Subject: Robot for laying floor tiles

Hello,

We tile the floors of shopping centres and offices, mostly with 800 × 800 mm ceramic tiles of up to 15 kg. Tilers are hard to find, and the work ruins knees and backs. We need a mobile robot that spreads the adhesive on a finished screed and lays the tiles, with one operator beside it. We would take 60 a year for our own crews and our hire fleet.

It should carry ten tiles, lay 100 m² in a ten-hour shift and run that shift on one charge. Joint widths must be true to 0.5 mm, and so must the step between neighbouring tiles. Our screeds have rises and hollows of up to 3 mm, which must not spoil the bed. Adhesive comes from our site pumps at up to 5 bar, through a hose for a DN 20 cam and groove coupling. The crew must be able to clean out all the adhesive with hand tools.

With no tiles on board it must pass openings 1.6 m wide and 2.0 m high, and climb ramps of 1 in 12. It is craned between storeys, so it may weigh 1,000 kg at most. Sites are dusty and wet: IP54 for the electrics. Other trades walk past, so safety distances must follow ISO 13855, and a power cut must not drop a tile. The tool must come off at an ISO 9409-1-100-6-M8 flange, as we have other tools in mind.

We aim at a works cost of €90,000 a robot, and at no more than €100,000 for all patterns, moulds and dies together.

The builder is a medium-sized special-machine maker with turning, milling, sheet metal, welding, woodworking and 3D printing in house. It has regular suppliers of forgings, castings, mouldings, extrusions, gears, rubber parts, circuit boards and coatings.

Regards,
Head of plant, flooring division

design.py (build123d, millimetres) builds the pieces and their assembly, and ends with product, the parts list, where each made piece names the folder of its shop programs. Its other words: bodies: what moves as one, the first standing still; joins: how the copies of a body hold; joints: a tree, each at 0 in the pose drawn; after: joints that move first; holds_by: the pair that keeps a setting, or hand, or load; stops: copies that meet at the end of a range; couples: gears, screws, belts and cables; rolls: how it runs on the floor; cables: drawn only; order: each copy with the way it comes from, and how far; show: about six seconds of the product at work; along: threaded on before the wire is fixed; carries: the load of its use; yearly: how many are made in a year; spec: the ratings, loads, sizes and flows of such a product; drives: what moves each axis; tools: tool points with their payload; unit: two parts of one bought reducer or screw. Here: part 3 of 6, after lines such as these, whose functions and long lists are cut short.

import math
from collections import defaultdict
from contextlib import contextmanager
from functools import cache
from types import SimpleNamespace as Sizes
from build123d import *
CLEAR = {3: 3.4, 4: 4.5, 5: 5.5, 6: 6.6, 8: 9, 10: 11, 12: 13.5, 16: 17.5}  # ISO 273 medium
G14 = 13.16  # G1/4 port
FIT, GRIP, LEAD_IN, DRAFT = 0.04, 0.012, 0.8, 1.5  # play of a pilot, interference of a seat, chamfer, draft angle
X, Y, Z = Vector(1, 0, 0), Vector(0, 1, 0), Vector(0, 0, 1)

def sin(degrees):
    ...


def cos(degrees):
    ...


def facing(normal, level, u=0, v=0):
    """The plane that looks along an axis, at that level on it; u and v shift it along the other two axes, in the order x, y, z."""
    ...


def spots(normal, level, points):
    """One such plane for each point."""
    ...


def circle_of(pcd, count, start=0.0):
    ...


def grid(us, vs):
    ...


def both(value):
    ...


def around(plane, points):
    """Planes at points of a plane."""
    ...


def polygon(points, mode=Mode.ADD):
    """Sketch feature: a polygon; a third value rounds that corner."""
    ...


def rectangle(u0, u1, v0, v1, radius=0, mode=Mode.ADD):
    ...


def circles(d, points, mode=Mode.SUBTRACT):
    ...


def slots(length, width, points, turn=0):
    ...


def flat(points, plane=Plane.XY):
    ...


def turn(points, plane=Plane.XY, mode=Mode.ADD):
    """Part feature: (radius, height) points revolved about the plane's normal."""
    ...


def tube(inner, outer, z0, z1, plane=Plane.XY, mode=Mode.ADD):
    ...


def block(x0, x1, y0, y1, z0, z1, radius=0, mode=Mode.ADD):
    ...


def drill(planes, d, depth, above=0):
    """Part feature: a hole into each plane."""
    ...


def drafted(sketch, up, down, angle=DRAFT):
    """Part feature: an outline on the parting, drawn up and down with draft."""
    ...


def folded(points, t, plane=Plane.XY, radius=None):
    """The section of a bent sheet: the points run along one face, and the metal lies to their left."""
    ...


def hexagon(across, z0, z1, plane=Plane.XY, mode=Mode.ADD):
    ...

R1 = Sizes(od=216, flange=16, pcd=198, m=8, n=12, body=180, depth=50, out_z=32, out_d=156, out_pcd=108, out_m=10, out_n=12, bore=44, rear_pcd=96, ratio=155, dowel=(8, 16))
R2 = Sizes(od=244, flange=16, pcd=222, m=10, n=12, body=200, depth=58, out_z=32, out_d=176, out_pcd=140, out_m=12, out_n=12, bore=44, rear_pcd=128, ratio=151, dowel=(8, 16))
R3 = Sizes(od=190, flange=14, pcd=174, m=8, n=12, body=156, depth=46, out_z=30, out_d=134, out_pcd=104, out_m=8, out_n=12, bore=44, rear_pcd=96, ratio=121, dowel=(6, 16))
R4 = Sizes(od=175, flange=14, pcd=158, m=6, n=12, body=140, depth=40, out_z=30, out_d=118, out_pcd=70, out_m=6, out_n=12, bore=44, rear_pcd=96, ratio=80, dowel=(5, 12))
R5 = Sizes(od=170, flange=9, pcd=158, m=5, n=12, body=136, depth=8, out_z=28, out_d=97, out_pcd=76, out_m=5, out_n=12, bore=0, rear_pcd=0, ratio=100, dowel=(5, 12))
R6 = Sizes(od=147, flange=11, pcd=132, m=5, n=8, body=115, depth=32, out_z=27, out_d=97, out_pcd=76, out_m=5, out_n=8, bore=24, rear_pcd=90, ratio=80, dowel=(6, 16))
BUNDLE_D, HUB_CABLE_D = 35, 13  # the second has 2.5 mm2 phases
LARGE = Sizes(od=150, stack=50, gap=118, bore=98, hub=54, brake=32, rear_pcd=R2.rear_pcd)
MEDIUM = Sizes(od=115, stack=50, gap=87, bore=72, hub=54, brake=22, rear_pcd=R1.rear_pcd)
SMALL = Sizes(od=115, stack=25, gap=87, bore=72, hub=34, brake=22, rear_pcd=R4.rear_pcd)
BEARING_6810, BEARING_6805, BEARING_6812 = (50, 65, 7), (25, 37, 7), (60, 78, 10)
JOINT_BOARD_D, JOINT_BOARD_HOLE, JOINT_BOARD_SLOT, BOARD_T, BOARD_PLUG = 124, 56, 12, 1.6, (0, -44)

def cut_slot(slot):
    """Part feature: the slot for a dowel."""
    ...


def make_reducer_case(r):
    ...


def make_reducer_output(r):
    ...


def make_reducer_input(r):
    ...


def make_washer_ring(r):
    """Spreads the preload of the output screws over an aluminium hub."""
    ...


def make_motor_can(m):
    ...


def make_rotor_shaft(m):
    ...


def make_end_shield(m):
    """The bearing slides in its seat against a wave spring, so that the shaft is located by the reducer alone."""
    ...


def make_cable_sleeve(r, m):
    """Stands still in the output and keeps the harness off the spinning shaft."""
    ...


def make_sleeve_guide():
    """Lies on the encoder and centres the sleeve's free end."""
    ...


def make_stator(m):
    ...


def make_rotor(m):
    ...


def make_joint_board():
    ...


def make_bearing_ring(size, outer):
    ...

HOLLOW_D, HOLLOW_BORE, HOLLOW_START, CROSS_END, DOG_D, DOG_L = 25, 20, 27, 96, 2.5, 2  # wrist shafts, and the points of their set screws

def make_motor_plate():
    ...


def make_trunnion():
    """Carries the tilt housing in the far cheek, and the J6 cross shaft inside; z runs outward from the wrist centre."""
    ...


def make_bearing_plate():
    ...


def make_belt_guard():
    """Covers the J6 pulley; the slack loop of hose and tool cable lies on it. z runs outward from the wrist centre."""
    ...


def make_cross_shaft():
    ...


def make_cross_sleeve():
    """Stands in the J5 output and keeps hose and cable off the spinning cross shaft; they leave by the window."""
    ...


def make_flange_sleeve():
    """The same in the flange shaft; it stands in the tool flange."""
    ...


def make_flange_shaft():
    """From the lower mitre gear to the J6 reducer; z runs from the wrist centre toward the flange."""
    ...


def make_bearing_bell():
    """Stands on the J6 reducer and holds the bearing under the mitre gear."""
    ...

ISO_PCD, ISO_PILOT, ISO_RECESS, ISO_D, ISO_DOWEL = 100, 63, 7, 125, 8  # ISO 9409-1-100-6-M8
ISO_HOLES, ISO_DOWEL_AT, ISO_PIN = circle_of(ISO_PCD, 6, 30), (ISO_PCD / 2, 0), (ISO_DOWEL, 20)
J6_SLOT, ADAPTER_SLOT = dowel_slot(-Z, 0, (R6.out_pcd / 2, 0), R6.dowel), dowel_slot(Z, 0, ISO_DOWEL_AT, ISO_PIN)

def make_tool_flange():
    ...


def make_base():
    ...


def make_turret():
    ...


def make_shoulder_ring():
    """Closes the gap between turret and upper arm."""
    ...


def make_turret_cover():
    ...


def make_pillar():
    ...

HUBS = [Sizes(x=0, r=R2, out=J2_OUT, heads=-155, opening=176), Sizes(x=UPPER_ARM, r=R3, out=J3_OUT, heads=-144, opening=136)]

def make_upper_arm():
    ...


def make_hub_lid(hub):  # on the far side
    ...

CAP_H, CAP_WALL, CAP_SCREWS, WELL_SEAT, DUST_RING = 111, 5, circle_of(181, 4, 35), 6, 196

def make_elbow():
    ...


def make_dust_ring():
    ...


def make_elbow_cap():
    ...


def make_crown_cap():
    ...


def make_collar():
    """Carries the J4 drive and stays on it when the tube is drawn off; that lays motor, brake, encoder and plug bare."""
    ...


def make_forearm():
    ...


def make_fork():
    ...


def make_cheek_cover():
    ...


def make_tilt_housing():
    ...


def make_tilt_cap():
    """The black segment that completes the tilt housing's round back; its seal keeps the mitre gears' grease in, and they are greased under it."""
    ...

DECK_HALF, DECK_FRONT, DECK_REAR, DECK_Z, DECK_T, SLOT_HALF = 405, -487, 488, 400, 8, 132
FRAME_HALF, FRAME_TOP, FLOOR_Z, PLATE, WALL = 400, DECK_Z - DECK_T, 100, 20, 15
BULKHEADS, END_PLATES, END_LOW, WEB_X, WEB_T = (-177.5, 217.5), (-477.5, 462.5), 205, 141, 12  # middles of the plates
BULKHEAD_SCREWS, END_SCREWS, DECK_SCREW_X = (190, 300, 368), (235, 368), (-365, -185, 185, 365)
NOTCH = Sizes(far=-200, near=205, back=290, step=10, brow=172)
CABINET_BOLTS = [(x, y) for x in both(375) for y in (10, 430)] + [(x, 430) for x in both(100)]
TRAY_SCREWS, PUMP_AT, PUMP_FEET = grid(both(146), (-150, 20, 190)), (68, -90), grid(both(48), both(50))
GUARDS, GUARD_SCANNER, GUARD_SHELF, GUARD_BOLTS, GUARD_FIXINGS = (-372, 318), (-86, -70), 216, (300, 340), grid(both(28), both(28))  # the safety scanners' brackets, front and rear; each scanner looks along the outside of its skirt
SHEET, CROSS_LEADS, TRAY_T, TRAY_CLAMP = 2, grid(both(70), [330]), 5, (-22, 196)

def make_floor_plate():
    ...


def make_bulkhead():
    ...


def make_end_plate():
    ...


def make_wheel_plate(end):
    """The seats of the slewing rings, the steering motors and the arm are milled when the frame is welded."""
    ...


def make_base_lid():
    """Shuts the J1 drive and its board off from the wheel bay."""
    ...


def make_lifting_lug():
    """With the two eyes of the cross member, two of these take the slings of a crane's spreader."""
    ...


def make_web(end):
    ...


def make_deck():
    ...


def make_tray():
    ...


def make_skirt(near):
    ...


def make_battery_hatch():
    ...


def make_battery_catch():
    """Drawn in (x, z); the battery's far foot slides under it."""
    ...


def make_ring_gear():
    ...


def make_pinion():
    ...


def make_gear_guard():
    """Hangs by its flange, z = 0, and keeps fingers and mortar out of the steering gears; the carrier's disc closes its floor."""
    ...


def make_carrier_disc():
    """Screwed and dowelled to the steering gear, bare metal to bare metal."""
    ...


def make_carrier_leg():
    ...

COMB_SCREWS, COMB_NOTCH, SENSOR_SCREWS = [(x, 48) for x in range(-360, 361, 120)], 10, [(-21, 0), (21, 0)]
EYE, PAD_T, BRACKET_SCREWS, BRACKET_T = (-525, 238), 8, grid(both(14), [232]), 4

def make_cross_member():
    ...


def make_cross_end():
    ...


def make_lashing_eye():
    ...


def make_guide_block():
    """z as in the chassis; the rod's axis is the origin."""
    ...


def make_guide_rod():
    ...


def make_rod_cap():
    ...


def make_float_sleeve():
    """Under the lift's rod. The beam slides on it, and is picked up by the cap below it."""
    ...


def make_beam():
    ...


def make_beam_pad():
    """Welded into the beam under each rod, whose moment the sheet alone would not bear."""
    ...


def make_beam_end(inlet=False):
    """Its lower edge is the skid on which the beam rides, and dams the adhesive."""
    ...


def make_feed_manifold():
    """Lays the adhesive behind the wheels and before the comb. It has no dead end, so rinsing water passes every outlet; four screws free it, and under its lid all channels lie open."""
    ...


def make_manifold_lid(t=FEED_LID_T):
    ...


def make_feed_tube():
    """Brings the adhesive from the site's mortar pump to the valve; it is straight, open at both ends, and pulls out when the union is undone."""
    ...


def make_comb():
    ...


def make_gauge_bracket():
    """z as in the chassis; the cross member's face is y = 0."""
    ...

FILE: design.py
def make_scanner_bracket():
    """z as in the chassis; the face that it is screwed to is y = 0, and the safety scanner hangs under its shelf."""
    (x, y), top = GUARD_SCANNER, GUARD_BOLTS[1] + 15
    with BuildPart() as bracket:
        extrude(folded([(y - 40, GUARD_SHELF), (0, GUARD_SHELF), (0, top)], BRACKET_T, Plane.YZ.offset(x - 40)), 58 - x, dir=X)
        extrude(flat([(x - 60, 20), (x - 60, y + 40), (-18, y + 40, 6), (-18, 20)]), top, dir=Z, mode=Mode.SUBTRACT)
        drill(spots(Y, 0, grid([0], GUARD_BOLTS)), CLEAR[5], BRACKET_T)
        drill(around(facing(Z, GUARD_SHELF + BRACKET_T, x, y), GUARD_FIXINGS), CLEAR[5], BRACKET_T)
        drill(facing(Z, GUARD_SHELF + BRACKET_T, x, y), 20, BRACKET_T)  # for the plug
    return bracket.part


def make_safety_scanner():
    """Hangs by its base, z = 0, with its window lowest; it scans 66 under that, 150 above the floor, under the rails of the rack."""
    with BuildPart() as scanner:
        block(*both(40), *both(40), -48, 0, 12)
        turn([(0, -95), (38, -95, 2), (38, -86), (31, -48), (0, -48)])
        drill(spots(Z, 0, GUARD_FIXINGS), 5, 9)
    return scanner.part


def make_buffer():
    with BuildPart() as buffer:
        turn([(0, -10), (3, -10, 0.6), (3, 0), (11, 0), (11, 15, 3), (0, 15)])
    return buffer.part


# ---------------------------------------------------------------- tile rack
RACK_X, RACK_TUBE, RACK_LEAN, RACK_Y, RACK_Z, RACK_REAR, RACK_LOW = (-915, -424.5), 25, 35, -245, 378, 135, 228
RACK_SLOPE, RACK_BEND, LEDGES, LEDGE_L, RACK_STRUT = (-275, 625), 75, (-250, -48), 150, 338  # whole tiles stand on the upper ledges, cut strips on the lower
RACK_WALL, RACK_CORNER, RACK_MIDDLE, LEDGE_PAD_T = 3, 4, sum(RACK_X) / 2, 3
BEARER_Y, BEARER_T, BEARER_LOW = -150, 6, 186
RACK = Plane((0, RACK_Y, RACK_Z), X, (0, -cos(RACK_LEAN), sin(RACK_LEAN))).location  # its y runs up the slope, its z toward the tiles


def tube_section(plane):
    with BuildSketch(plane) as section:
        RectangleRounded(RACK_TUBE, RACK_TUBE, RACK_CORNER)
        RectangleRounded(RACK_TUBE - 2 * RACK_WALL, RACK_TUBE - 2 * RACK_WALL, RACK_CORNER - RACK_WALL, mode=Mode.SUBTRACT)
    return section.sketch


def make_rack_hoop():
    (far, near), (low, top) = RACK_X, RACK_SLOPE
    with BuildPart() as hoop:
        with BuildLine() as path:
            FilletPolyline((far, low), (far, top), (near, top), (near, low), radius=RACK_BEND)
        sweep(tube_section(Plane((far, low, 0), X, Y)), path.wire())
    return hoop.part


def make_rack_tube(length, mitre=0):
    """Square tube along z; its start is cut at the mitre."""
    with BuildPart() as bar:
        extrude(tube_section(Plane.XY.offset(-RACK_TUBE)), length + RACK_TUBE)
        split(bisect_by=Plane((0, 0, 0), Y, (-sin(mitre), 0, cos(mitre))))
    return bar.part


def strut_start(z):
    """Where a level strut at this height leaves the back of the hoop."""
    return RACK_Y + (z - RACK_Z) * sin(RACK_LEAN) / cos(RACK_LEAN) + RACK_TUBE / 2 / cos(RACK_LEAN)


def strut_length(z):
    return round(RACK_REAR - RACK_TUBE / 2 - strut_start(z), 2)

def make_rack_plate():
    with BuildPart() as plate:
        with BuildSketch():
            rectangle(BULKHEADS[0] - 18, BULKHEADS[1] + 18, BULKHEAD_SCREWS[0] - 14, FRAME_TOP - 4, 8)
            circles(CLEAR[6], grid(BULKHEADS, BULKHEAD_SCREWS))
            rectangle(BEARER_Y + 20, BULKHEADS[1] - 18, 100, 282, 20, Mode.SUBTRACT)
        extrude(amount=10)
    return plate.part


def make_rack_bearer():
    """Drawn in (x, z); carries the outer side of the rack, where four fifths of the tiles' weight stand, straight to the rack plate."""
    root, tip, under = RACK_X[1] + RACK_TUBE / 2, RACK_X[0] - RACK_TUBE / 2, RACK_STRUT - RACK_TUBE / 2
    with BuildPart() as bearer:
        with BuildSketch():
            polygon([(root, BEARER_LOW), (root, 380), (root - 50, 380, 10), (-560, under, 30), (tip, under), (tip, under - 30, 6), (root - 50, BEARER_LOW, 10)])
            for z in (RACK_STRUT, RACK_LOW):
                rectangle(root - RACK_TUBE, root + 1, z - RACK_TUBE / 2, z + RACK_TUBE / 2, 0, Mode.SUBTRACT)
        extrude(amount=BEARER_T)
    return bearer.part


def make_ledge_pad():
    """Keeps the tiles from chipping and from creeping off the rack."""
    with BuildPart() as pad:
        block(*both(RACK_TUBE / 2 - RACK_CORNER), 0, LEDGE_PAD_T, 0, LEDGE_L)
    return pad.part


# ---------------------------------------------------------------- cabinet, drawn where it stands
CAB_FRONT, CAB_FOOT, CAB_TOP, CAB_KNEE, CAB_EAVE, CAB_RIDGE = -23, DECK_Z + 6, 1120, 945, 1004, 405
CAB_SIDE, CAB_UNDER, FASCIA_LOW = DECK_HALF - SHEET, CAB_TOP - SHEET, 1062
CLINCH_HOLE, CLINCH_BODY = {3: 4.2, 4: 5.4, 5: 6.4, 6: 8.7}, {3: (6.3, 1.5), 4: (7.9, 2), 5: (8.7, 2), 6: (11, 4)}
SIDE_SCREWS, FLANGE_SCREWS = [(455, 538), (455, 925)], [(393, 480), (393, 762)]
DOOR_SCREWS, DOOR_OPENING, DOOR_GAP = grid(both(383), (450, 705, 960)), (368, 440, 975), 2
DOOR_IN = DECK_REAR + DOOR_GAP
DOOR_OUT, FILTER_T = DOOR_IN + SHEET, 8
LABELS, LABEL = [(252, 998), (336, 998), (336, 897), (336, 696)], 78
BUTTONS, HOODS, HOOD_SCREWS = [(333, 828), (333, 772)], [(253, 585), (301, 585), (349, 585)], grid(both(16), both(51.5))
SLOT_AT, SLOT = (370, 761), (10, 26)  # beside the lower push button, shut by a rubber plug
HOOD_CUT_OUT = (35, 84)  # size 16B bulkhead housing, EN 175301-801: four M4 on 103 x 32
SCANNER_AT, SCANNER_BLOCK, BLOCK_H, BLOCK_SCREWS, SCANNER_SCREWS = (248, 42), 106, 96, grid(both(37), both(37)), circle_of(44, 3)
AERIALS, FANS, FAN_SCREWS = [(-345, 365), (372, 335)], grid(both(200), [560]), grid(both(52.5), both(52.5))
FRAME_EARTH, CABINET_EARTH, DOOR_EARTH, SIDE_EARTH = (-80, 385), (0, 1030), (330, 760), (380, 985)
SIDE_STOP, NEAR_STOP, RELEASE_AT, SELECTOR_AT, ALARM_AT = (345, 1045), (340, 920), (-130, 890), (-100, 830), (100, 760)
STOP_AT, KEY_AT, VENTS, TOWER_LEADS = (-200, 890), (-60, 890), [(-200, 750), (200, 750), (200, 890), (60, 890)], [(60, 1005), (150, 440)]
TANK_AT, TANK_D, TANK_Z, TANK_SCREWS, HEAD_Z, HEAD_SCREWS = (62, 80), 110, 505, circle_of(76, 3, 90), 1040, [(5, 1085), (115, 1085)]
VALVE_AT, VALVE_SCREWS = (146, 3), [(-30, 0), (30, 0)]
PANEL_Y, PANEL_T, PANEL_BOSSES = NOTCH.back + SHEET + 13, 5, grid(both(170), (436, 712, 890))
PANEL_FACE = PANEL_Y + PANEL_T
# What stands on the mounting panel: middle (x, z), width, height, depth.
UNITS = {"Arm controller": ([(-168, 572)], 360, 220, 145), "Inverter": ([(218, 572)], 260, 220, 140), "Wheel servo": ([(-310 + 84 * k, 802) for k in range(4)], 74, 120, 110),
         "Computer": ([(92, 802)], 190, 120, 80), "Converter": ([(278, 802)], 140, 120, 65)}
# Their sockets are sunk into top (1) and underside (-1): from the middle, from the panel, side, cable.
SOCKETS = {"Arm controller": {"harness": (146, 58, -1, BUNDLE_D), "mains": (58, 124, 1, 12), "release": (38, 124, 1, 4), "selector": (78, 124, 1, 5), "supply": (100, 124, 1, 6), "zones": (142, 124, 1, 5), "earth": (156, 110, 1, 4), "safety": (166, 124, 1, 5), "bus": (163, 90, 1, 5)},
           "Inverter": {"plus": (-88, 110, 1, 14), "minus": (-58, 110, 1, 14), "earth": (-18, 124, 1, 4), "mains": (72, 116, 1, 12)},
           "Wheel servo": {"plus": (-20, 88, 1, 6), "minus": (0, 88, 1, 6), "safety": (20, 88, 1, 4), "hub": (15, 46, -1, HUB_CABLE_D), "steering": (-15, 46, -1, 6), "bus": (0, 12, -1, 4)},
           "Computer": {**{f"bus {k}": (-86 + 11 * k, 12, -1, 4) for k in range(4)}, "far sensor": (-74, 32, -1, 4), "near sensor": (-64, 32, -1, 4), "arm": (-52, 60, -1, 5), "battery": (-26, 32, -1, 5),
                        "supply": (58, 14, 1, 5), "signals": (28, 30, 1, 8), "lift": (89, 24, 1, 3), "scanner": (78, 46, 1, 6), "aerial 0": (73, 62, 1, 3), "aerial 1": (83, 62, 1, 3)},
           "Converter": {"plus": (49, 20, 1, 6), "minus": (62, 20, 1, 6), "out": (56, 40, 1, 6)}}
RAIL_Z, RAIL_HALF, SOCKET_DEPTH = 955, 330, 14


def unit_ears(w, h):
    return grid(both(w / 2 - 14), both(h / 2 + 9)) if w > 100 else [(0, -h / 2 - 9), (0, h / 2 + 9)]


def make_cabinet_foot():
    n = NOTCH
    with BuildPart() as foot:
        with BuildSketch():
            polygon([(-DECK_HALF, CAB_FRONT - SHEET, 4), (n.far + 1, CAB_FRONT - SHEET, 4), (n.far + 1, n.back - 1, 3), (n.near - 1, n.back - 1, 3), (n.near - 1, CAB_FRONT - SHEET, 4),
                     (DECK_HALF, CAB_FRONT - SHEET, 4), (DECK_HALF, DECK_REAR, 6), (-DECK_HALF, DECK_REAR, 6)])
            rectangle(*both(320), 325, 410, 20, Mode.SUBTRACT)
            for x0, x1 in ((n.near + 35, 350), (-350, n.far - 35)):
                rectangle(x0, x1, 30, 290, 20, Mode.SUBTRACT)
            circles(CLEAR[8], CABINET_BOLTS)
        extrude(amount=CAB_FOOT - DECK_Z)
    return foot.part


def wall(points, low=CAB_FOOT, top=CAB_UNDER):
    extrude(folded(points, SHEET, Plane.XY.offset(low)), top - low, dir=Z)


def make_near_tower():
    with BuildPart() as tower:
        wall([(NOTCH.near, NOTCH.back), (NOTCH.near, CAB_FRONT), (CAB_SIDE - SHEET, CAB_FRONT)])
        drill(spots(-Y, CAB_FRONT, FLANGE_SCREWS), CLINCH_HOLE[4], SHEET)
        drill(spots(-Y, CAB_FRONT, BUTTONS), 22.3, SHEET)
        drill(spots(-Y, CAB_FRONT, [(x + u, z + v) for x, z in HOODS for u, v in HOOD_SCREWS]), CLEAR[4], SHEET)
        for x, z in HOODS:
            with Locations((x, CAB_FRONT, z)):
                Box(HOOD_CUT_OUT[0], 4 * SHEET, HOOD_CUT_OUT[1], mode=Mode.SUBTRACT)
        extrude(slot_outline(), SHEET, both=True, mode=Mode.SUBTRACT)
        drill(spots(-X, NOTCH.near, HEAD_SCREWS), CLEAR[6], SHEET)
        drill(spots(-X, NOTCH.near, TOWER_LEADS), 16.3, SHEET)  # leads of the valve and the pump
    return tower.part


def slot_outline(by=0):
    with BuildSketch(Plane((SLOT_AT[0], CAB_FRONT, SLOT_AT[1]), X, -Y)) as outline:
        RectangleRounded(SLOT[0] + 2 * by, SLOT[1] + 2 * by, 2 + by)
    return outline.sketch


def make_slot_plug():
    with BuildPart() as plug:
        extrude(slot_outline(), 3 * SHEET, dir=Y)
        extrude(slot_outline(1.5), 1, dir=-Y)
    return plug.part


def roof_slope(y):
    return CAB_KNEE + (y - CAB_FRONT) * (CAB_UNDER - CAB_KNEE) / (NOTCH.brow - CAB_FRONT)


def make_notch_wall():
    with BuildPart() as notch:
        wall([(NOTCH.far, CAB_FRONT + SHEET), (NOTCH.far, NOTCH.back), (NOTCH.near + SHEET, NOTCH.back)])
        extrude(flat([(y, roof_slope(y) - 2.8) for y in (-40, 200)] + [(-40, 1200)], Plane.YZ.offset(NOTCH.far)), 2 * SHEET, both=True, mode=Mode.SUBTRACT)
    return notch.part


def make_far_tower():
    with BuildPart() as tower:
        section = folded([(NOTCH.brow, CAB_UNDER), (CAB_FRONT, CAB_KNEE), (CAB_FRONT, CAB_FOOT)], SHEET, Plane.YZ.offset(NOTCH.far))
        extrude(section, CAB_SIDE - SHEET + NOTCH.far, dir=-X)
        drill(spots(-Y, CAB_FRONT, [(-x, z) for x, z in FLANGE_SCREWS]), CLINCH_HOLE[4], SHEET)
    return tower.part


def make_fascia():
    with BuildPart() as fascia:
        wall([(NOTCH.far, NOTCH.brow), (NOTCH.step, NOTCH.brow), (NOTCH.step, CAB_FRONT), (NOTCH.near, CAB_FRONT)], FASCIA_LOW)
    return fascia.part


def make_roof():
    with BuildPart() as roof:
        extrude(folded([(DECK_REAR - 1, CAB_EAVE), (CAB_RIDGE, CAB_TOP), (CAB_FRONT, CAB_TOP)], SHEET, Plane.YZ), CAB_SIDE - 0.5, both=True)
        block(-500, NOTCH.step, -100, NOTCH.brow, CAB_UNDER, CAB_TOP, 2, Mode.SUBTRACT)
        block(CAB_SIDE - SHEET - 0.5, 500, -100, CAB_FRONT + 3, CAB_UNDER, CAB_TOP, 0, Mode.SUBTRACT)
        top = facing(Z, CAB_TOP, *SCANNER_AT)
        drill(around(top, BLOCK_SCREWS), CLEAR[4], SHEET)
        drill(top, 24, SHEET)
        drill(spots(Z, CAB_TOP, AERIALS), CLEAR[6], SHEET)
    return roof.part


def make_back_frame():
    half, low, top = DOOR_OPENING
    with BuildPart() as back:
        wall([(CAB_SIDE, 436), (CAB_SIDE, DECK_REAR), (-CAB_SIDE, DECK_REAR), (-CAB_SIDE, 436)], top=CAB_EAVE - 1)
        extrude(flat([(x, z, 8) for x, z in ((-half, low), (half, low), (half, top), (-half, top))], Plane.XZ.offset(-DECK_REAR)), 2 * SHEET, both=True, mode=Mode.SUBTRACT)
        drill(spots(Y, DECK_REAR, DOOR_SCREWS), CLINCH_HOLE[5], SHEET)
        for side in both(1):
            drill(spots(X * side, side * CAB_SIDE, SIDE_SCREWS), CLINCH_HOLE[6], SHEET)
    return back.part


def make_side_panel(side):
    """side is 1 by the near tower and -1 by the far one, whose top leans back."""
    corner = [(side * (DECK_HALF - 21), CAB_FRONT - SHEET), (side * DECK_HALF, CAB_FRONT - SHEET), (side * DECK_HALF, DECK_REAR)]
    with BuildPart() as panel:
        wall(corner[::side], CAB_FOOT + 1, CAB_TOP)
        trims = [[(CAB_RIDGE, CAB_TOP), (DECK_REAR, CAB_EAVE), (DECK_REAR, CAB_TOP)]]
        if side < 0:
            trims.append([(-40, CAB_KNEE - 4), (CAB_FRONT + 4, CAB_KNEE - 4), (CAB_FRONT + 4, roof_slope(CAB_FRONT + 4) + 2), (NOTCH.brow, CAB_TOP), (-40, CAB_TOP)])
        for trim in trims:
            extrude(flat(trim, Plane.YZ), 500, both=True, mode=Mode.SUBTRACT)
        drill(spots(X * side, side * DECK_HALF, SIDE_SCREWS), CLEAR[6], SHEET)
        if side < 0:
            drill(facing(-X, -DECK_HALF, *SIDE_STOP), 22.3, SHEET)
        drill(spots(-Y, CAB_FRONT - SHEET, [(side * x, z) for x, z in FLANGE_SCREWS]), CLEAR[4], SHEET)
    return panel.part


def make_rear_door():
    with BuildPart() as door:
        with BuildSketch():
            rectangle(*both(396), 422, 992, 8)
            circles(CLEAR[5], DOOR_SCREWS)
            circles(22.3, [STOP_AT, NEAR_STOP, KEY_AT, RELEASE_AT, SELECTOR_AT, ALARM_AT])
            for x, z in FANS + VENTS:
                circles(CLEAR[4] if (x, z) in FANS else CLINCH_HOLE[4], [(x + u, z + v) for u, v in FAN_SCREWS])
                for k in range(-4, 5):
                    slots(2 * round(math.sqrt(56**2 - (11 * k) ** 2)), 8, [(x, z + 11 * k)])
        extrude(amount=SHEET)
    return door.part


def door_outline(by):
    half, low, top = DOOR_OPENING
    return flat([(x, z, 8 + by) for x, z in ((-half - by, low - by), (half + by, low - by), (half + by, top + by), (-half - by, top + by))])


def make_door_spacer():
    with BuildPart() as spacer:
        tube(5.3, 10, 0, DOOR_GAP)
    return spacer.part


def make_air_filter():
    with BuildPart() as frame:
        block(*both(62), *both(62), 0, FILTER_T, 5)
        drill(facing(Z, FILTER_T), 116, FILTER_T)
        for k in range(-4, 6):
            block(*both(60), 11 * k - 6.5, 11 * k - 4.5, FILTER_T - 2, FILTER_T)
        drill(spots(Z, FILTER_T, FAN_SCREWS), CLEAR[4], FILTER_T)
    return frame.part


def make_earth_stud():
    with BuildPart() as stud:
        turn([(0, 0), (7, 0), (7, 3), (3, 3), (3, 14, 0.6), (0, 14)])
        hexagon(10, 3, 9)
    return stud.part


def make_panel_boss():
    length = PANEL_Y - NOTCH.back - SHEET
    with BuildPart() as boss:
        turn([(0, 0), (11, 0, 0.5), (11, length, 0.5), (0, length)])
        drill(facing(Z, length), 6, length)
    return boss.part


def rail_screws():
    return [(x, RAIL_Z) for x in both(RAIL_HALF - 10) + both(130)]


def make_mounting_panel():  # with the holes for all that stands on it
    with BuildPart() as panel:
        with BuildSketch():
            rectangle(*both(360), 424, RAIL_Z + 30, 6)
            circles(CLEAR[6], PANEL_BOSSES)
            circles(5, [(x + u, z + v) for places, w, h, _ in UNITS.values() for x, z in places for u, v in unit_ears(w, h)] + rail_screws())
        extrude(amount=PANEL_T)
    return panel.part


def make_unit(name):
    """A cased unit with mounting ears, cooling ribs and sockets; no socket looks at the door."""
    _, w, h, d = UNITS[name]
    with BuildPart() as unit:
        block(*both(w / 2), *both(h / 2 + 16), 0, 2, 3)
        block(*both(w / 2), *both(h / 2), 0, d - 10)
        for k in range(count := int(w // 22)):
            x = (k - (count - 1) / 2) * 22
            block(x - 2, x + 2, *both(h / 2 - 5), d - 10, d)
        for u, depth, side, lead in SOCKETS[name].values():
            drill(facing(Y * side, side * h / 2, -u, depth), lead + 5, SOCKET_DEPTH)
        drill(spots(Z, 2, unit_ears(w, h)), CLEAR[5], 2)
    return unit.part


def make_top_hat_rail():  # EN 60715, 35 x 7.5
    with BuildPart() as rail:
        half = [(12.5, 1), (12.5, 7.5), (17.5, 7.5), (17.5, 6.5), (13.5, 6.5), (13.5, 0)]
        extrude(flat(half + [(-y, z) for y, z in half[::-1]], Plane.YZ), RAIL_HALF, both=True)
        drill(spots(Z, 1, [(x, 0) for x, _ in rail_screws()]), CLEAR[5], 1)
    return rail.part


def make_rail_device(w, h, d):
    with BuildPart() as device:
        block(*both(w / 2), *both(h / 2), 4, d * 0.65)
        block(*both(w / 2), *both(h / 4), 4, d)
        block(*both(w / 2), *both(17.6), 6.4, 7.5, mode=Mode.SUBTRACT)
        block(*both(w / 2), *both(16.5), 4, 7, mode=Mode.SUBTRACT)
    return device.part


def make_label_plate():
    with BuildPart() as plate:
        block(*both(LABEL / 2), *both(LABEL / 2), 0, 1, 3)
    return plate.part


def make_panel_switch(head, high):
    """A 22 mm control with its contact block; the panel's outer face is z = 0."""
    with BuildPart() as switch:
        turn([(0, -42), (9.5, -42), (9.5, -14), (11, -14), (11, 0), (17, 0), (17, 6, 1), (head / 2 - 4, 6), (head / 2, high - 6), (head / 2, high, 2), (0, high)])
    return switch.part


def make_switch_nut():
    with BuildPart() as nut:
        hexagon(27, 0, 6)
        drill(facing(Z, 6), 22, 6)
    return nut.part


def make_connector_hood():
    with BuildPart() as hood:
        block(*both(22), *both(58), 0, 26, 4)
        block(*both(21), *both(52), 26, 74, 6)
        chamfer(hood.faces().sort_by(Axis.Z)[-1].edges(), 4)
        block(*both(23), *both(9), 14, 50)  # locking lever
        turn([(0, 0), (17, 0), (17, 26, 3), (0, 26)], facing(-Y, -52, 0, 48))  # the hood's cable entry, capped
        block(*both(17), *both(39), -16, 0)
        drill(spots(-Z, 0, HOOD_SCREWS), 4, 12)
    return hood.part


def scanner_block_form(wall):  # with draft
    half = SCANNER_BLOCK / 2 + 1 - wall
    with BuildPart() as form:
        drafted(flat([(u * half, v * half, 27 - wall) for u, v in ((-1, -1), (1, -1), (1, 1), (-1, 1))]), BLOCK_H - wall, 0, 1.2)
        fillet(form.faces().sort_by(Axis.Z)[-1].edges(), 3)
        if wall:
            drill(spots(Z, 16, BLOCK_SCREWS), 19, 16)
    return form.part


def make_scanner_block():
    with BuildPart() as stand:
        add(scanner_block_form(0))
        add(scanner_block_form(CAP_WALL), mode=Mode.SUBTRACT)
        drill(spots(-Z, 0, BLOCK_SCREWS), 4, 13)
        drill(spots(Z, BLOCK_H, SCANNER_SCREWS), CLEAR[4], CAP_WALL)
        drill(facing(Z, BLOCK_H), 20, CAP_WALL)
    return stand.part


def make_scanner():
    with BuildPart() as scanner:
        turn([(0, 0), (40, 0), (40, 8, 2), (30, 12), (47, 50), (49, 50), (49, 60, 3), (0, 63)])
        drill(spots(-Z, 0, SCANNER_SCREWS), 4, 9)
    return scanner.part


def make_aerial():
    with BuildPart() as aerial:
        turn([(0, -12), (3, -12), (3, 0), (11, 0), (11, 8, 2), (7, 10), (5, 36, 3), (0, 36)])
    return aerial.part


def make_fan():
    with BuildPart() as fan:
        block(*both(60), *both(60), 0, 25, 5)
        tube(44, 114, 0, 25, mode=Mode.SUBTRACT)
        for k in range(7):
            extrude(flat([(-14, 4), (-13, 3), (14, 21), (13, 22)], Plane.YZ.rotated((0, 0, 360 * k / 7))), 57.5 if k % 2 == 0 else 55)
        drill(spots(Z, 25, FAN_SCREWS), 4, 25)
    return fan.part


# ---------------------------------------------------------------- vacuum supply
TANK_CAP, TANK_WALL = 20, 3
TANK_L = HEAD_Z - TANK_Z - 2 * TANK_CAP


def make_tank_tube():
    with BuildPart() as shell:
        tube(TANK_D - 2 * TANK_WALL, TANK_D, 0, TANK_L)
    return shell.part


def make_tank_cap():
    spigot = TANK_D / 2 - TANK_WALL - 0.25
    with BuildPart() as cap:
        turn([(0, -6), (spigot, -6, 1), (spigot, 0), (TANK_D / 2, 0), (TANK_D / 2, TANK_CAP, 3), (0, TANK_CAP)])
        drill(facing(Z, TANK_CAP), G14, TANK_CAP + 6)
        drill(spots(Z, TANK_CAP, TANK_SCREWS), 6, 16)
    return cap.part


def make_tank_bracket():
    with BuildPart() as bracket:
        extrude(folded([(4, HEAD_Z), (NOTCH.near, HEAD_Z), (NOTCH.near, 1102)], 4, Plane.XZ.offset(17)), 157, dir=Y)
        drill(spots(X, NOTCH.near, HEAD_SCREWS), CLINCH_HOLE[6], 4)
        drill(around(facing(Z, HEAD_Z + 4, *TANK_AT), TANK_SCREWS), CLEAR[6], 4)
        drill(facing(Z, HEAD_Z + 4, *TANK_AT), 26, 4)
        drill(facing(Z, HEAD_Z + 4, *VALVE_AT), 14, 4)
        drill(around(facing(Z, HEAD_Z + 4, *VALVE_AT), VALVE_SCREWS), CLEAR[5], 4)
    return bracket.part


def make_fitting():
    with BuildPart() as fitting:
        hexagon(17, 0, 9)
        tube(0, G14, -7, 0)
        tube(0, 14, 9, 18)
        drill(facing(Z, 18), 6, 25)
        drill(facing(Z, 18), 8, 14)
    return fitting.part


TEE_BRANCH, TEE_LEVEL, TEE_TOP = 22, 20, 36


def make_tee():
    with BuildPart() as tee:
        hexagon(17, 0, 9)
        tube(0, G14, -7, 0)
        tube(0, 14, 9, TEE_TOP)
        tube(0, 13, 0, TEE_BRANCH, facing(Y, 0, 0, TEE_LEVEL))
        for mouth, bore in ((facing(Z, TEE_TOP), TEE_TOP + 7), (facing(Y, TEE_BRANCH, 0, TEE_LEVEL), TEE_BRANCH)):
            drill(mouth, 6, bore)
            drill(mouth, 8, 11)
    return tee.part


def make_drain_cock():
    """Drawn shut."""
    with BuildPart() as cock:
        hexagon(17, 0, 32)
        tube(0, G14, -7, 0)
        block(-4, 18, 0, 15, 13, 19, 2)
        drill([facing(Z, 32), facing(-Z, -7)], 8, 14)
    return cock.part


def make_filter_valve():
    with BuildPart() as valve:
        block(*both(48), *both(18), -95, 0, 3)
        turn([(0, -150), (11, -150, 3), (11, -15, 3), (0, -15)], facing(Z, 0, 30, -14))
        drill(spots(Z, 0, VALVE_SCREWS), 5, 10)
    return valve.part


def make_pump():
    with BuildPart() as pump:
        block(*both(56), *both(60), 0, 4, 5)
        block(*both(40), -72, 72, 4, 62, 8)
        tube(0, 62, 60, 130, facing(Y, 0, 0, 40))
        block(*both(30), 85, 140, 40, 92, 6)
        drill(spots(Z, 4, PUMP_FEET), CLEAR[5], 4)
    return pump.part


# ---------------------------------------------------------------- gripper, from the middle of the flange face
ADAPTER_H, CARRIER_PLATE, CUP_TOP, CUP_T, CUP_HALF, CUP_LONG = 46, 10, -292, 8, 330, 247
UNDER = -ADAPTER_H - CARRIER_PLATE  # underside of the carrier plate
ISOLATOR_H, POSTS, POST_D = 30, [(-218, -205), (218, -205)], 32
BRACE_TOP, BRACE_FOOT, BRACE_T = (112, 40), (276, 100), 15
CUPS, STEM_SCREWS, STEM_H = grid(both(190), both(105)), circle_of(42, 3, 90), 18
VIBRATORS, VIBRATOR_SCREWS = grid(both(299), (-177, 192)), [(0, -35), (0, 35)]
GAUGES = grid(both(205), [185]) + grid(both(285), [-30])  # these square the empty gripper to the stack and scan the bed; with a tile on, they read its seat on the cups
HOOD_HALF, HOOD_Y, HOOD_TOP, HOOD_CHEEK_T, HOOD_FIXINGS = 160, (-412, -128), 44, 4, (-300, -150)
RAIL_Y, CAMERA_X, CLAMP_X, CONDUIT_Z, RAIL_T = -372, 360, 186, -14, 8
RAIL_SCREWS, CAMERA_SCREWS, CLAMP_SCREWS = grid(both(120), both(16)), circle_of(40, 3, 180), [(0, -20), (0, 20)]
BOX_HALF, BOX_Y, BOX_LOW, BOX_SCREWS, BOX_FIXINGS = 160, (-244, -135), -280, grid(both(130), [-178]), grid(both(135), (-271, UNDER - 9))
BOX_BUTTON, BOX_LABEL, BOX_SHEET = (80, -206), (-18, -204), 1.5
GRIPPER_BOARD, GRIPPER_BOARD_AT, GRIPPER_BOARD_HOLES = (130, 80), (-30, -160), grid(both(60), both(35))
BOX_LEADS, BOX_TOP_LEAD = [(x, -235) for x in (-90, 0, 90)], (0, -180)
NETWORK_AT, NETWORK_SIZE, NETWORK_SCREWS = (100, -120), (70, 50, 28), grid(both(41), [0])
FILTER_AT, FILTER_PORTS = (-104, -62), 100
MANIFOLD_AT, MANIFOLD_SCREWS, EDGE_BAR_SCREWS = (112, -62), [(0, -25), (0, 25)], (-240, -80, 80, 240)


def mirrored(point):
    return [(-point[0], point[1]), point]


def make_adapter():
    with BuildPart() as adapter:
        turn([(38, -ADAPTER_H, 1), (70, -ADAPTER_H, 1), (70, -14), (ISO_D / 2, 0), ((ISO_PILOT - FIT) / 2, 0), ((ISO_PILOT - FIT) / 2, 5, LEAD_IN), (25, 5, 1), (25, -6), (38, -14)])
        drill(spots(Z, 0, ISO_HOLES), CLEAR[8], ADAPTER_H)
        cut_slot(ADAPTER_SLOT)
    return adapter.part


def make_carrier_plate():
    half = [(HOOD_HALF, HOOD_Y[0] + 3, 4), (HOOD_HALF, -232, 6), (242, -232, 24), (242, -178, 24), (HOOD_HALF, -178, 6), (HOOD_HALF, 50, 12), (110, 78, 12)]
    with BuildPart() as plate:
        with BuildSketch():
            polygon(half + [(-x, y, r) for x, y, r in half[::-1]])
            circles(60, [(0, 0)])
            circles(CLEAR[8], ISO_HOLES + POSTS + mirrored(BRACE_TOP))
            circles(CLEAR[5], [(x + u, y + v) for x, y in (MANIFOLD_AT, FILTER_AT) for u, v in MANIFOLD_SCREWS])
            circles(5, BOX_SCREWS + [(u, RAIL_Y + v) for u, v in RAIL_SCREWS])
            rectangle(*both(125), -336, -250, 20, Mode.SUBTRACT)
            rectangle(*both(80), -140, -80, 20, Mode.SUBTRACT)
            rectangle(*both(104), RAIL_Y - 20, RAIL_Y + 20, 12, Mode.SUBTRACT)
            circles(38, [BOX_TOP_LEAD])
        extrude(amount=CARRIER_PLATE)
        for side in both(1):
            drill(spots(X * side, side * HOOD_HALF, [(y, CARRIER_PLATE / 2) for y in HOOD_FIXINGS]), 4, 14)
    return plate.part


def make_post():
    length = UNDER - CUP_TOP - ISOLATOR_H
    with BuildPart() as post:
        turn([(0, 0), (POST_D / 2, 0, 1), (POST_D / 2, length, 1), (0, length)])
        drill([facing(-Z, 0), facing(Z, length)], 8, 28)
    return post.part


def make_brace():
    """Stands on edge: from its screw in the carrier plate, along x, down to its isolator."""
    reach, drop = math.dist(BRACE_TOP, BRACE_FOOT), CUP_TOP + ISOLATOR_H - UNDER
    with BuildPart() as brace:
        extrude(flat([(-14, 0), (-14, -30, 4), (14, -30, 10), (reach - 20, drop + 22, 10), (reach - 20, drop), (reach + 14, drop), (reach + 14, drop + 32, 4), (reach - 2, drop + 32, 10), (20, -6, 6), (20, 0)]), BRACE_T, dir=Z)
        drill([facing(Y, 0, 0, BRACE_T / 2), facing(-Y, drop, reach, BRACE_T / 2)], 8, 24)
    return brace.part


def make_isolator():
    """Rubber buffer, stud above and tapped hole below."""
    with BuildPart() as buffer:
        turn([(0, 0), (20, 0), (20, 3), (18, 9), (18, ISOLATOR_H - 9), (20, ISOLATOR_H - 3), (20, ISOLATOR_H), (4, ISOLATOR_H), (4, ISOLATOR_H + 20, 0.8), (0, ISOLATOR_H + 20)])
        drill(facing(-Z, 0), 8, 10)
    return buffer.part


def make_cup_plate():
    with BuildPart() as plate:
        with BuildSketch():
            rectangle(*both(CUP_HALF), -CUP_LONG, CUP_LONG + 16, 8)
            rectangle(*both(158), -CUP_LONG + 28, CUP_LONG - 12, 30, Mode.SUBTRACT)
            for side in both(1):
                rectangle(*sorted((side * 180, side * 252)), *both(68), 20, Mode.SUBTRACT)
            circles(CLEAR[8], POSTS + mirrored(BRACE_FOOT))
            circles(24.4, CUPS)
            circles(5, [(x + u, y + v) for x, y in CUPS for u, v in STEM_SCREWS])
            circles(CLEAR[6], [(x + u, y + v) for x, y in VIBRATORS for u, v in VIBRATOR_SCREWS])
            circles(16, GAUGES)
            circles(4, [(x + u, y + v) for x, y in GAUGES for u, v in SENSOR_SCREWS])
        extrude(amount=CUP_T)
        drill(spots(-Y, -CUP_LONG, [(x, CUP_T / 2) for x in EDGE_BAR_SCREWS]), 4, 13)
    return plate.part


def make_edge_bar():
    with BuildPart() as bar:
        with BuildSketch():
            rectangle(*both(CUP_HALF - 4), CUP_TOP - 28, CUP_TOP + 4, 3)
            circles(CLEAR[4], [(x, CUP_TOP - CUP_T / 2) for x in EDGE_BAR_SCREWS])
        extrude(amount=4)
    return bar.part


def make_cup_stem():
    with BuildPart() as stem:
        turn([(0, -CUP_T - 2), (12, -CUP_T - 2, LEAD_IN), (12, 0), (28, 0), (28, 6, 1), (13, 6), (13, STEM_H, 1), (0, STEM_H)])
        drill(facing(Z, STEM_H), G14, STEM_H + CUP_T + 2)
        drill(spots(Z, 6, STEM_SCREWS), CLEAR[5], 6)
    return stem.part


def make_cup_fitting():
    with BuildPart() as fitting:
        hexagon(17, -6, 0)
        turn([(0, 9.5), (G14 / 2, 9.5, 0.8), (G14 / 2, 0), (6, 0), (6, -11), (7.25, -11), (6, -15), (6, -16), (0, -16)])
        drill(facing(Z, 10), 6, 30)
    return fitting.part


def make_cup():
    with BuildPart() as cup:
        turn([(6, -6), (11, -6), (11, -14), (36.5, -20.5), (50, -30.8), (50, -32), (33, -24), (6, -24), (6, -15), (7.25, -11), (6, -11)])
    return cup.part


def make_vibrator():
    with BuildPart() as motor:
        extrude(flat([(-27, 0), (27, 0), (27, 44, 20), (-27, 44, 20)], Plane.XZ), 66, both=True)
        chamfer([e for f in motor.faces().filter_by(Axis.Y) for e in f.edges() if e.center().Z > 1], 5)
        drill(spots(-Z, 0, VIBRATOR_SCREWS), 6, 11)
    return motor.part


def make_hood():
    with BuildPart() as hood:
        extrude(folded([(HOOD_Y[1], HOOD_TOP), (HOOD_Y[0], HOOD_TOP), (HOOD_Y[0], -ADAPTER_H)], SHEET, Plane.YZ), HOOD_HALF + HOOD_CHEEK_T, both=True)
    return hood.part


def make_hood_cheek():
    front, top = HOOD_Y[0] + SHEET, HOOD_TOP - SHEET
    with BuildPart() as cheek:
        with BuildSketch():
            polygon([(HOOD_Y[1], top), (front + 3, top), (front, top - 3), (front, UNDER), (HOOD_Y[1], UNDER, 3)])
            rectangle(RAIL_Y - 30, RAIL_Y + 30, -90, 12, 4, Mode.SUBTRACT)
            rectangle(-236, -174, -90, -ADAPTER_H + 1, 2, Mode.SUBTRACT)
            rectangle(-322, -165, -28, 12, 8, Mode.SUBTRACT)
            circles(CLEAR[4], [(y, UNDER + CARRIER_PLATE / 2) for y in HOOD_FIXINGS])
        extrude(amount=HOOD_CHEEK_T)
    return cheek.part


def make_camera_rail():
    with BuildPart() as rail:
        with BuildSketch():
            SlotOverall(2 * CAMERA_X + 56, 56)
            circles(CLEAR[5], RAIL_SCREWS + [(x + u, v) for x in both(CLAMP_X) for u, v in CLAMP_SCREWS])
            circles(22, [(x, 0) for x in both(CAMERA_X)])
            circles(CLEAR[4], [(side * (CAMERA_X + u), v) for side in both(1) for u, v in CAMERA_SCREWS])
        extrude(amount=RAIL_T)
    return rail.part


def make_conduit_block():
    with BuildPart() as clamp:
        block(*both(15), *both(28), 0, 56)
        drill(facing(X, 15, 0, CONDUIT_Z + ADAPTER_H - RAIL_T), 25.1, 30)
        drill(spots(-Z, 0, CLAMP_SCREWS), 5, 15)
    return clamp.part


def make_conduit():
    with BuildPart() as conduit:
        tube(21, 25, 0, CAMERA_X - 31 - CLAMP_X + 15)
    return conduit.part


def make_camera():
    """Looks down on a front corner of the held tile and its laid neighbours, and measures joint and step along laser lines."""
    with BuildPart() as camera:
        turn([(0, 0), (28, 0), (28, 48, 3), (18, 48), (18, 56, 2), (0, 56)])
        tube(0, 20.6, 20, 45, facing(-X, 0, 0, CONDUIT_Z + ADAPTER_H - RAIL_T))
        drill(spots(-Z, 0, CAMERA_SCREWS), 4, 10)
        drill(facing(-Z, 0), 20, 4)
    return camera.part


def make_ring_light():
    with BuildPart() as light:
        turn([(12, 0), (44, 0, 2), (44, -24, 2), (36, -24), (26, -10), (12, -10)])
        drill(spots(Z, 0, CAMERA_SCREWS), CLEAR[4], 10)
    return light.part


def make_box_tray():
    front, rear = BOX_Y[0] + BOX_SHEET, BOX_Y[1]
    with BuildPart() as tray:
        extrude(folded([(front, BOX_LOW + 18), (front, BOX_LOW), (rear, BOX_LOW), (rear, UNDER), (front, UNDER), (front, UNDER - 18)], SHEET, Plane.YZ), BOX_HALF - 2, both=True)
        for side in both(1):  # room for the bends of the front
            block(*sorted((side * (BOX_HALF - 5), side * BOX_HALF)), front - 1, front + 6, BOX_LOW, UNDER, mode=Mode.SUBTRACT)
        drill(spots(Z, UNDER, BOX_SCREWS), CLEAR[5], SHEET)
        drill(facing(Z, UNDER, *BOX_TOP_LEAD), 25.3, SHEET)
        drill(spots(-Y, front, BOX_FIXINGS), CLINCH_HOLE[3], SHEET)
        drill(around(facing(Y, rear, *GRIPPER_BOARD_AT), GRIPPER_BOARD_HOLES), CLINCH_HOLE[3], SHEET)
        drill(around(facing(Y, rear, *NETWORK_AT), NETWORK_SCREWS), CLINCH_HOLE[3], SHEET)
        drill(spots(Y, rear, BOX_LEADS), 25.3, SHEET)
    return tray.part


def make_box_front():
    with BuildPart() as cover:
        extrude(folded([(-BOX_HALF, BOX_Y[1]), (-BOX_HALF, BOX_Y[0]), (BOX_HALF, BOX_Y[0]), (BOX_HALF, BOX_Y[1])], BOX_SHEET, Plane.XY.offset(BOX_LOW), 3), UNDER - 1 - BOX_LOW, dir=Z)
        drill(spots(-Y, BOX_Y[0], BOX_FIXINGS), CLEAR[3], BOX_SHEET)
        drill(facing(-Y, BOX_Y[0], *BOX_BUTTON), 22.3, BOX_SHEET)
    return cover.part


def make_gripper_board():
    with BuildPart() as board:
        block(*both(GRIPPER_BOARD[0] / 2), *both(GRIPPER_BOARD[1] / 2), 0, BOARD_T)
        drill(spots(Z, BOARD_T, GRIPPER_BOARD_HOLES), 3.2, BOARD_T)
    return board.part


def make_network_switch():
    w, h, d = NETWORK_SIZE
    with BuildPart() as unit:
        block(*both(w / 2 + 11), *both(8), 0, 2, 3)
        block(*both(w / 2), *both(h / 2), 0, d, 2)
        drill(spots(Z, 2, NETWORK_SCREWS), CLEAR[3], 2)
    return unit.part


def make_cup_filter():
    """Between the cups and the valves: dust, water and slurry stay in its bowl, which unscrews by hand."""
    with BuildPart() as trap:
        block(-76, 26, *both(32), -34, 0, 6)
        block(*both(26), *both(32), -FILTER_PORTS, -34, 6)
        turn([(0, -120), (22, -120, 6), (22, -34), (0, -34)], facing(Z, 0, -52, 0))
        drill(spots(Z, 0, MANIFOLD_SCREWS), 5, 12)
    return trap.part


def make_manifold():
    with BuildPart() as manifold:
        block(*both(44), *both(38), -62, 0, 4)
        block(-44, 62, *both(45), -128, -62, 6)
        drill(spots(Z, 0, MANIFOLD_SCREWS), 5, 12)
    return manifold.part


# ---------------------------------------------------------------- standard fasteners
def make_screw(kind, d, length):
    with BuildPart() as screw:
        if kind == "ISO4762":
            head = {3: 5.5, 4: 7, 5: 8.5, 6: 10, 8: 13, 10: 16, 12: 18, 16: 24}[d] / 2
            crown, top = [(head, 0), (head, d, d / 10), (0, d)], d
        elif kind == "ISO7380":
            head = {3: 5.7, 4: 7.6, 5: 9.5, 6: 10.5, 8: 14}[d] / 2
            crown, top = [(head, 0), (head, 0.12 * d), (0.72 * d, 0.38 * d), (0.4 * d, 0.55 * d), (0, 0.55 * d)], 0.55 * d
        else:
            crown, top = [(1.12 * d, 0), (0, 0)], 0
        turn([(0, -length), (d / 2, -length, d / 10), (d / 2, -0.62 * d if kind == "ISO10642" else 0)] + crown)
        hexagon(round(d * (0.8 if kind == "ISO4762" else 0.62) * 2) / 2, top - 0.45 * d, top, mode=Mode.SUBTRACT)
    return screw.part


def make_set_screw(d, length):
    with BuildPart() as screw:
        turn([(0, -length), (d / 2, -length, d / 5), (d / 2, 0), (0, 0)])
        hexagon(d / 2, -d / 2, 0, mode=Mode.SUBTRACT)
    return screw.part


def make_dog_screw():
    with BuildPart() as screw:
        turn([(0, -6 - DOG_L), (DOG_D / 2 - 0.02, -6 - DOG_L, 0.2), (DOG_D / 2 - 0.02, -6), (2, -6, 0.3), (2, 0), (0, 0)])
        hexagon(2, -2, 0, mode=Mode.SUBTRACT)
    return screw.part


def make_pin(d, length):
    with BuildPart() as pin:
        turn([(0, 0), (d / 2, 0, d / 12), (d / 2, length, d / 12), (0, length)])
    return pin.part


def make_nut(d):
    across_flats, high = {6: (10, 5.2)}[d]
    with BuildPart() as nut:
        hexagon(across_flats, 0, high)
        drill(facing(Z, high), d, high)
    return nut.part


def make_clinch_nut(d):
    with BuildPart() as nut:
        tube(d, CLINCH_BODY[d][0], 0, CLINCH_BODY[d][1])
        tube(d, CLINCH_HOLE[d], -0.9, 0)
    return nut.part


def make_grommet(d):
    with BuildPart() as grommet:
        turn([(d / 2 - 2, -6), (d / 2, -6, 0.8), (d / 2, 0), (d / 2 + 3, 0), (d / 2 + 3, 2, 0.8), (d / 2 - 2, 2)])
    return grommet.part

GLANDS = {16: (20, 22, 8), 25: (30, 23, 9)}  # EN 62444, by thread: across flats, height, thread length
GLAND_LEADS = {"Gland 4": (16, [(4, 0, 0)]), "Gland 5": (16, [(5, 0, 0)]), "Gland 4x4": (25, [(4, *p) for p in grid(both(4), both(4))]), "Gland 6+4": (25, [(6, 4, 0), (4, -5, 0)]),
               "Gland 2x5": (25, [(5, x, 0) for x in both(5)])}  # thread, and the holes of the sealing insert


def make_gland(d, leads):
    """Its insert seals round each lead and grips it; the wall's outer face is z = 0."""
    flats, high, thread = GLANDS[d]
    with BuildPart() as gland:
        hexagon(flats, 0, high - 6)
        turn([(0, -thread), (d / 2, -thread, 0.8), (d / 2, 0), (flats / 2 - 1, 0), (flats / 2 - 1, high, 2), (0, high)])
        for lead, x, y in leads:
            drill(facing(Z, high, x, y), lead, high + thread)
    return gland.part


def make_gland_nut(d):
    with BuildPart() as nut:
        hexagon(GLANDS[d][0], 0, 4)
        drill(facing(Z, 4), d, 4)
    return nut.part


def make_eye_bolt():
    with BuildPart() as bolt:
        turn([(0, -13), (4, -13, 0.8), (4, 0), (10, 0), (10, 3), (6, 7), (0, 7)])
        with Locations(facing(X, 0, 0, 19)):
            Torus(14, 4)
    return bolt.part


def make_screw_plug():
    with BuildPart() as plug:
        turn([(0, -9), (8, -9, 1), (8, 0), (10.5, 0), (10.5, 3, 0.5), (0, 3)])
        hexagon(8, -4, 3, mode=Mode.SUBTRACT)
    return plug.part


# ---------------------------------------------------------------- parts list
SILVER, WHITE, BLACK, ORANGE, GREY, DARK = "#c9c9c9 paint", "#dcdce2 paint", "#232323 plastic", "#f4521f paint", "#8b8e8b paint", "#45484b paint"
S235, S355, DC01, C45, A356, IRON = "mild steel S235", "structural steel S355", "steel DC01", "steel C45", "aluminium A356", "ductile iron"
ALU, ALU_SHEET, STAINLESS = "aluminium 6061-T6", "aluminium 5052-H32", "stainless steel 304"
MADE = {
    "Floor plate": (make_floor_plate, S235, DARK), "Bulkhead": (make_bulkhead, S235, DARK), "End plate": (make_end_plate, S235, DARK),
    "Front wheel plate": (lambda: make_wheel_plate(0), S235, DARK), "Rear wheel plate": (lambda: make_wheel_plate(1), S235, DARK),
    "Front web": (lambda: make_web(0), S235, DARK), "Rear web": (lambda: make_web(1), S235, DARK),
    "Deck": (make_deck, S235, ORANGE), "Pump tray": (make_tray, S235, DARK),
    "Near skirt": (lambda: make_skirt(True), DC01, GREY), "Far skirt": (lambda: make_skirt(False), DC01, GREY), "Battery hatch": (make_battery_hatch, DC01, GREY),
    "Steering gear": (make_ring_gear, "alloy steel 42CrMo4", "blackened steel"), "Steering pinion": (make_pinion, "alloy steel 42CrMo4", "blackened steel"),
    "Carrier disc": (make_carrier_disc, S355, DARK), "Carrier leg": (make_carrier_leg, S355, DARK), "Gear guard": (make_gear_guard, "ABS", BLACK), "Battery catch": (make_battery_catch, S235, DARK),
    "Cross member": (make_cross_member, STAINLESS, "stainless steel"), "Cross member end": (make_cross_end, STAINLESS, "stainless steel"), "Lashing eye": (make_lashing_eye, STAINLESS, "stainless steel"),
    "Guide block": (make_guide_block, ALU, "aluminium"), "Guide rod": (make_guide_rod, STAINLESS, "stainless steel"), "Rod cap": (make_rod_cap, STAINLESS, "stainless steel"),
    "Trowel beam": (make_beam, STAINLESS, "stainless steel"), "Beam end": (make_beam_end, STAINLESS, "stainless steel"), "Trowel comb": (make_comb, STAINLESS, "stainless steel"),
    "Beam pad": (make_beam_pad, STAINLESS, "stainless steel"), "Sensor bracket": (make_gauge_bracket, STAINLESS, "stainless steel"),
    "Rack hoop": (make_rack_hoop, S355, ORANGE), "Rack rail": (lambda: make_rack_tube(RACK_X[1] - RACK_X[0] - RACK_TUBE), S355, ORANGE),
    "Rack upper strut": (lambda: make_rack_tube(strut_length(RACK_STRUT), RACK_LEAN), S355, ORANGE), "Rack lower strut": (lambda: make_rack_tube(strut_length(RACK_LOW), RACK_LEAN), S355, ORANGE),
    "Rack post": (lambda: make_rack_tube(RACK_Z - RACK_LOW + RACK_TUBE), S355, ORANGE), "Rack ledge": (lambda: make_rack_tube(LEDGE_L), S355, ORANGE), "Rack plate": (make_rack_plate, S355, ORANGE),
    "Cabinet foot": (make_cabinet_foot, S235, ORANGE), "Near tower": (make_near_tower, DC01, ORANGE), "Notch wall": (make_notch_wall, DC01, ORANGE), "Far tower": (make_far_tower, DC01, ORANGE),
    "Fascia": (make_fascia, DC01, ORANGE), "Roof": (make_roof, DC01, ORANGE), "Back frame": (make_back_frame, DC01, ORANGE), "Rear door": (make_rear_door, DC01, ORANGE),
    "Near side panel": (lambda: make_side_panel(1), DC01, ORANGE), "Far side panel": (lambda: make_side_panel(-1), DC01, ORANGE),
    "Panel boss": (make_panel_boss, S235, ORANGE), "Mounting panel": (make_mounting_panel, S235, "zinc steel"), "Rating plate": (make_label_plate, ALU_SHEET, "aluminium"),
    "Scanner block": (make_scanner_block, A356, "#c8c8c0 paint"),
    "Reservoir tube": (make_tank_tube, ALU, "aluminium"), "Reservoir cap": (make_tank_cap, ALU, "aluminium"), "Reservoir bracket": (make_tank_bracket, S235, GREY),
    "Arm base": (make_base, IRON, SILVER), "Turret": (make_turret, IRON, SILVER), "Turret cover": (make_turret_cover, A356, "#232323 paint"), "Shoulder ring": (make_shoulder_ring, ALU, "black anodised aluminium"), "Cover pillar": (make_pillar, ALU, "aluminium"),
    "Upper arm": (make_upper_arm, A356, WHITE), "Shoulder lid": (lambda: make_hub_lid(HUBS[0]), ALU_SHEET, WHITE), "Elbow lid": (lambda: make_hub_lid(HUBS[1]), ALU_SHEET, WHITE),
    "Elbow": (make_elbow, A356, SILVER), "Dust ring": (make_dust_ring, ALU, "black anodised aluminium"), "Elbow cap": (make_elbow_cap, A356, "#232323 paint"), "Crown cap": (make_crown_cap, A356, "#232323 paint"),
    "Forearm tube": (make_forearm, A356, SILVER), "Wrist fork": (make_fork, A356, SILVER), "Cheek cover": (make_cheek_cover, "ABS", BLACK),
    "Tilt housing": (make_tilt_housing, A356, SILVER), "Tilt cap": (make_tilt_cap, "ASA", BLACK),
    **{f"{size} motor can": (lambda m=m: make_motor_can(m), ALU, "aluminium") for size, m in (("Large", LARGE), ("Medium", MEDIUM), ("Small", SMALL))},
    **{f"{size} rotor shaft": (lambda m=m: make_rotor_shaft(m), C45, "steel") for size, m in (("Large", LARGE), ("Medium", MEDIUM), ("Small", SMALL))},
    **{f"{size} end shield": (lambda m=m: make_end_shield(m), ALU, "aluminium") for size, m in (("Large", LARGE), ("Medium", MEDIUM))},
    **{f"J{k} cable sleeve": (lambda r=r, m=m: make_cable_sleeve(r, m), ALU, "aluminium") for k, r, m in ((1, R1, MEDIUM), (2, R2, LARGE), (3, R3, MEDIUM), (4, R4, SMALL))},
    **{f"J{k} washer ring": (lambda r=r: make_washer_ring(r), S355, "blackened steel") for k, r in ((2, R2), (3, R3), (5, R5))},
    "Sleeve guide": (make_sleeve_guide, "acetal (POM)", BLACK), "Cross sleeve": (make_cross_sleeve, STAINLESS, "stainless steel"), "Flange sleeve": (make_flange_sleeve, STAINLESS, "stainless steel"),
    "Joint board": (make_joint_board, "FR4", "green"), "Motor plate": (make_motor_plate, S235, "zinc steel"), "Trunnion": (make_trunnion, C45, "steel"), "Bearing plate": (make_bearing_plate, ALU, "aluminium"),
    "Cross shaft": (make_cross_shaft, C45, "steel"), "Flange shaft": (make_flange_shaft, C45, "steel"), "Bearing bell": (make_bearing_bell, ALU, "aluminium"), "Tool flange": (make_tool_flange, C45, "nickel"),
    "Gripper adapter": (make_adapter, ALU, "aluminium"), "Carrier plate": (make_carrier_plate, ALU, "aluminium"), "Gripper post": (make_post, ALU, "aluminium"), "Gripper brace": (make_brace, ALU, "aluminium"),
    "Cup plate": (make_cup_plate, ALU, "aluminium"), "Edge bar": (make_edge_bar, ALU_SHEET, "aluminium"), "Cup stem": (make_cup_stem, ALU, "aluminium"),
    "Gripper hood": (make_hood, ALU_SHEET, "aluminium"), "Hood cheek": (make_hood_cheek, ALU_SHEET, "aluminium"), "Camera rail": (make_camera_rail, ALU, "aluminium"),
    "Conduit block": (make_conduit_block, ALU, "black anodised aluminium"), "Conduit": (make_conduit, ALU, "aluminium"),
    "Box tray": (make_box_tray, ALU_SHEET, ORANGE), "Box front": (make_box_front, ALU_SHEET, ORANGE), "Gripper board": (make_gripper_board, "FR4", "green"),
    "Base lid": (make_base_lid, ALU_SHEET, "aluminium"), "Lifting lug": (make_lifting_lug, S355, DARK), "Scanner bracket": (make_scanner_bracket, STAINLESS, "stainless steel"), "Rack bearer": (make_rack_bearer, S355, ORANGE),
    "Beam inlet end": (lambda: make_beam_end(True), STAINLESS, "stainless steel"), "Feed tube": (make_feed_tube, STAINLESS, "stainless steel"), "Belt guard": (make_belt_guard, "ASA", BLACK),
    "Forearm collar": (make_collar, ALU, SILVER), "Feed manifold": (make_feed_manifold, "acetal (POM)", "#e8e8e2 plastic"), "Manifold lid": (make_manifold_lid, STAINLESS, "stainless steel"),
    "Float sleeve": (make_float_sleeve, STAINLESS, "stainless steel"),
}
BOUGHT = {}


def buy(name, maker, text, grams=None, finish=None, material="steel", taps=(), studs=(), **more):
    """taps and studs: the diameters that are inner and outer threads on it."""
    BOUGHT[name] = (maker, taps, studs, {"bought": text, **({"finish": "steel", "material": material, "grams": grams} if grams else {}), **({"finish": finish} if finish else {}), **more})


for name, r, text, grams in (("J1", R1, "hollow cycloidal reducer, 155 to 1, 1000 N m", 14600), ("J2", R2, "hollow cycloidal reducer, 151 to 1, 1600 N m", 21000), ("J3", R3, "hollow cycloidal reducer, 121 to 1, 800 N m", 9800),
                             ("J4", R4, "strain wave reducer, hollow unit 40, 80 to 1, 206 N m", 7400), ("J5", R5, "strain wave reducer, flat unit 40, 100 to 1, 185 N m", 3300),
                             ("J6", R6, "strain wave reducer, hollow unit 32, 80 to 1, 153 N m", 4300)):
    buy(f"{name} reducer case", lambda r=r: make_reducer_case(r), text, 0.70 * grams, "blackened steel", taps=[5] * bool(r.rear_pcd))
    buy(f"{name} reducer output", lambda r=r: make_reducer_output(r), text, 0.25 * grams, taps=[r.out_m])
    buy(f"{name} reducer input", lambda r=r: make_reducer_input(r), text, 0.05 * grams, taps=[5] * bool(r.bore))
for size, m, text, grams in (("Large", LARGE, "150 x 50, 3 kW, 14 N m", 3900), ("Medium", MEDIUM, "115 x 50, 2 kW, 8.2 N m", 2300), ("Small", SMALL, "115 x 25, 750 W, 4.3 N m", 1290)):
    buy(f"{size} stator", lambda m=m: make_stator(m), f"frameless torque motor {text}, 230 V", 0.72 * grams, "copper")
    buy(f"{size} rotor", lambda m=m: make_rotor(m), f"frameless torque motor {text}, 230 V", 0.28 * grams, "nickel")
for number, size, grams in ((6810, BEARING_6810, 52), (6805, BEARING_6805, 22), (6812, BEARING_6812, 104)):
    for ring in ("inner", "outer"):
        text = "ball bearing {}-2RS, {} x {} x {}".format(number, *size)
        buy(f"Bearing {number} {ring}", lambda size=size, ring=ring: make_bearing_ring(size, ring == "outer"), text, grams / 2)
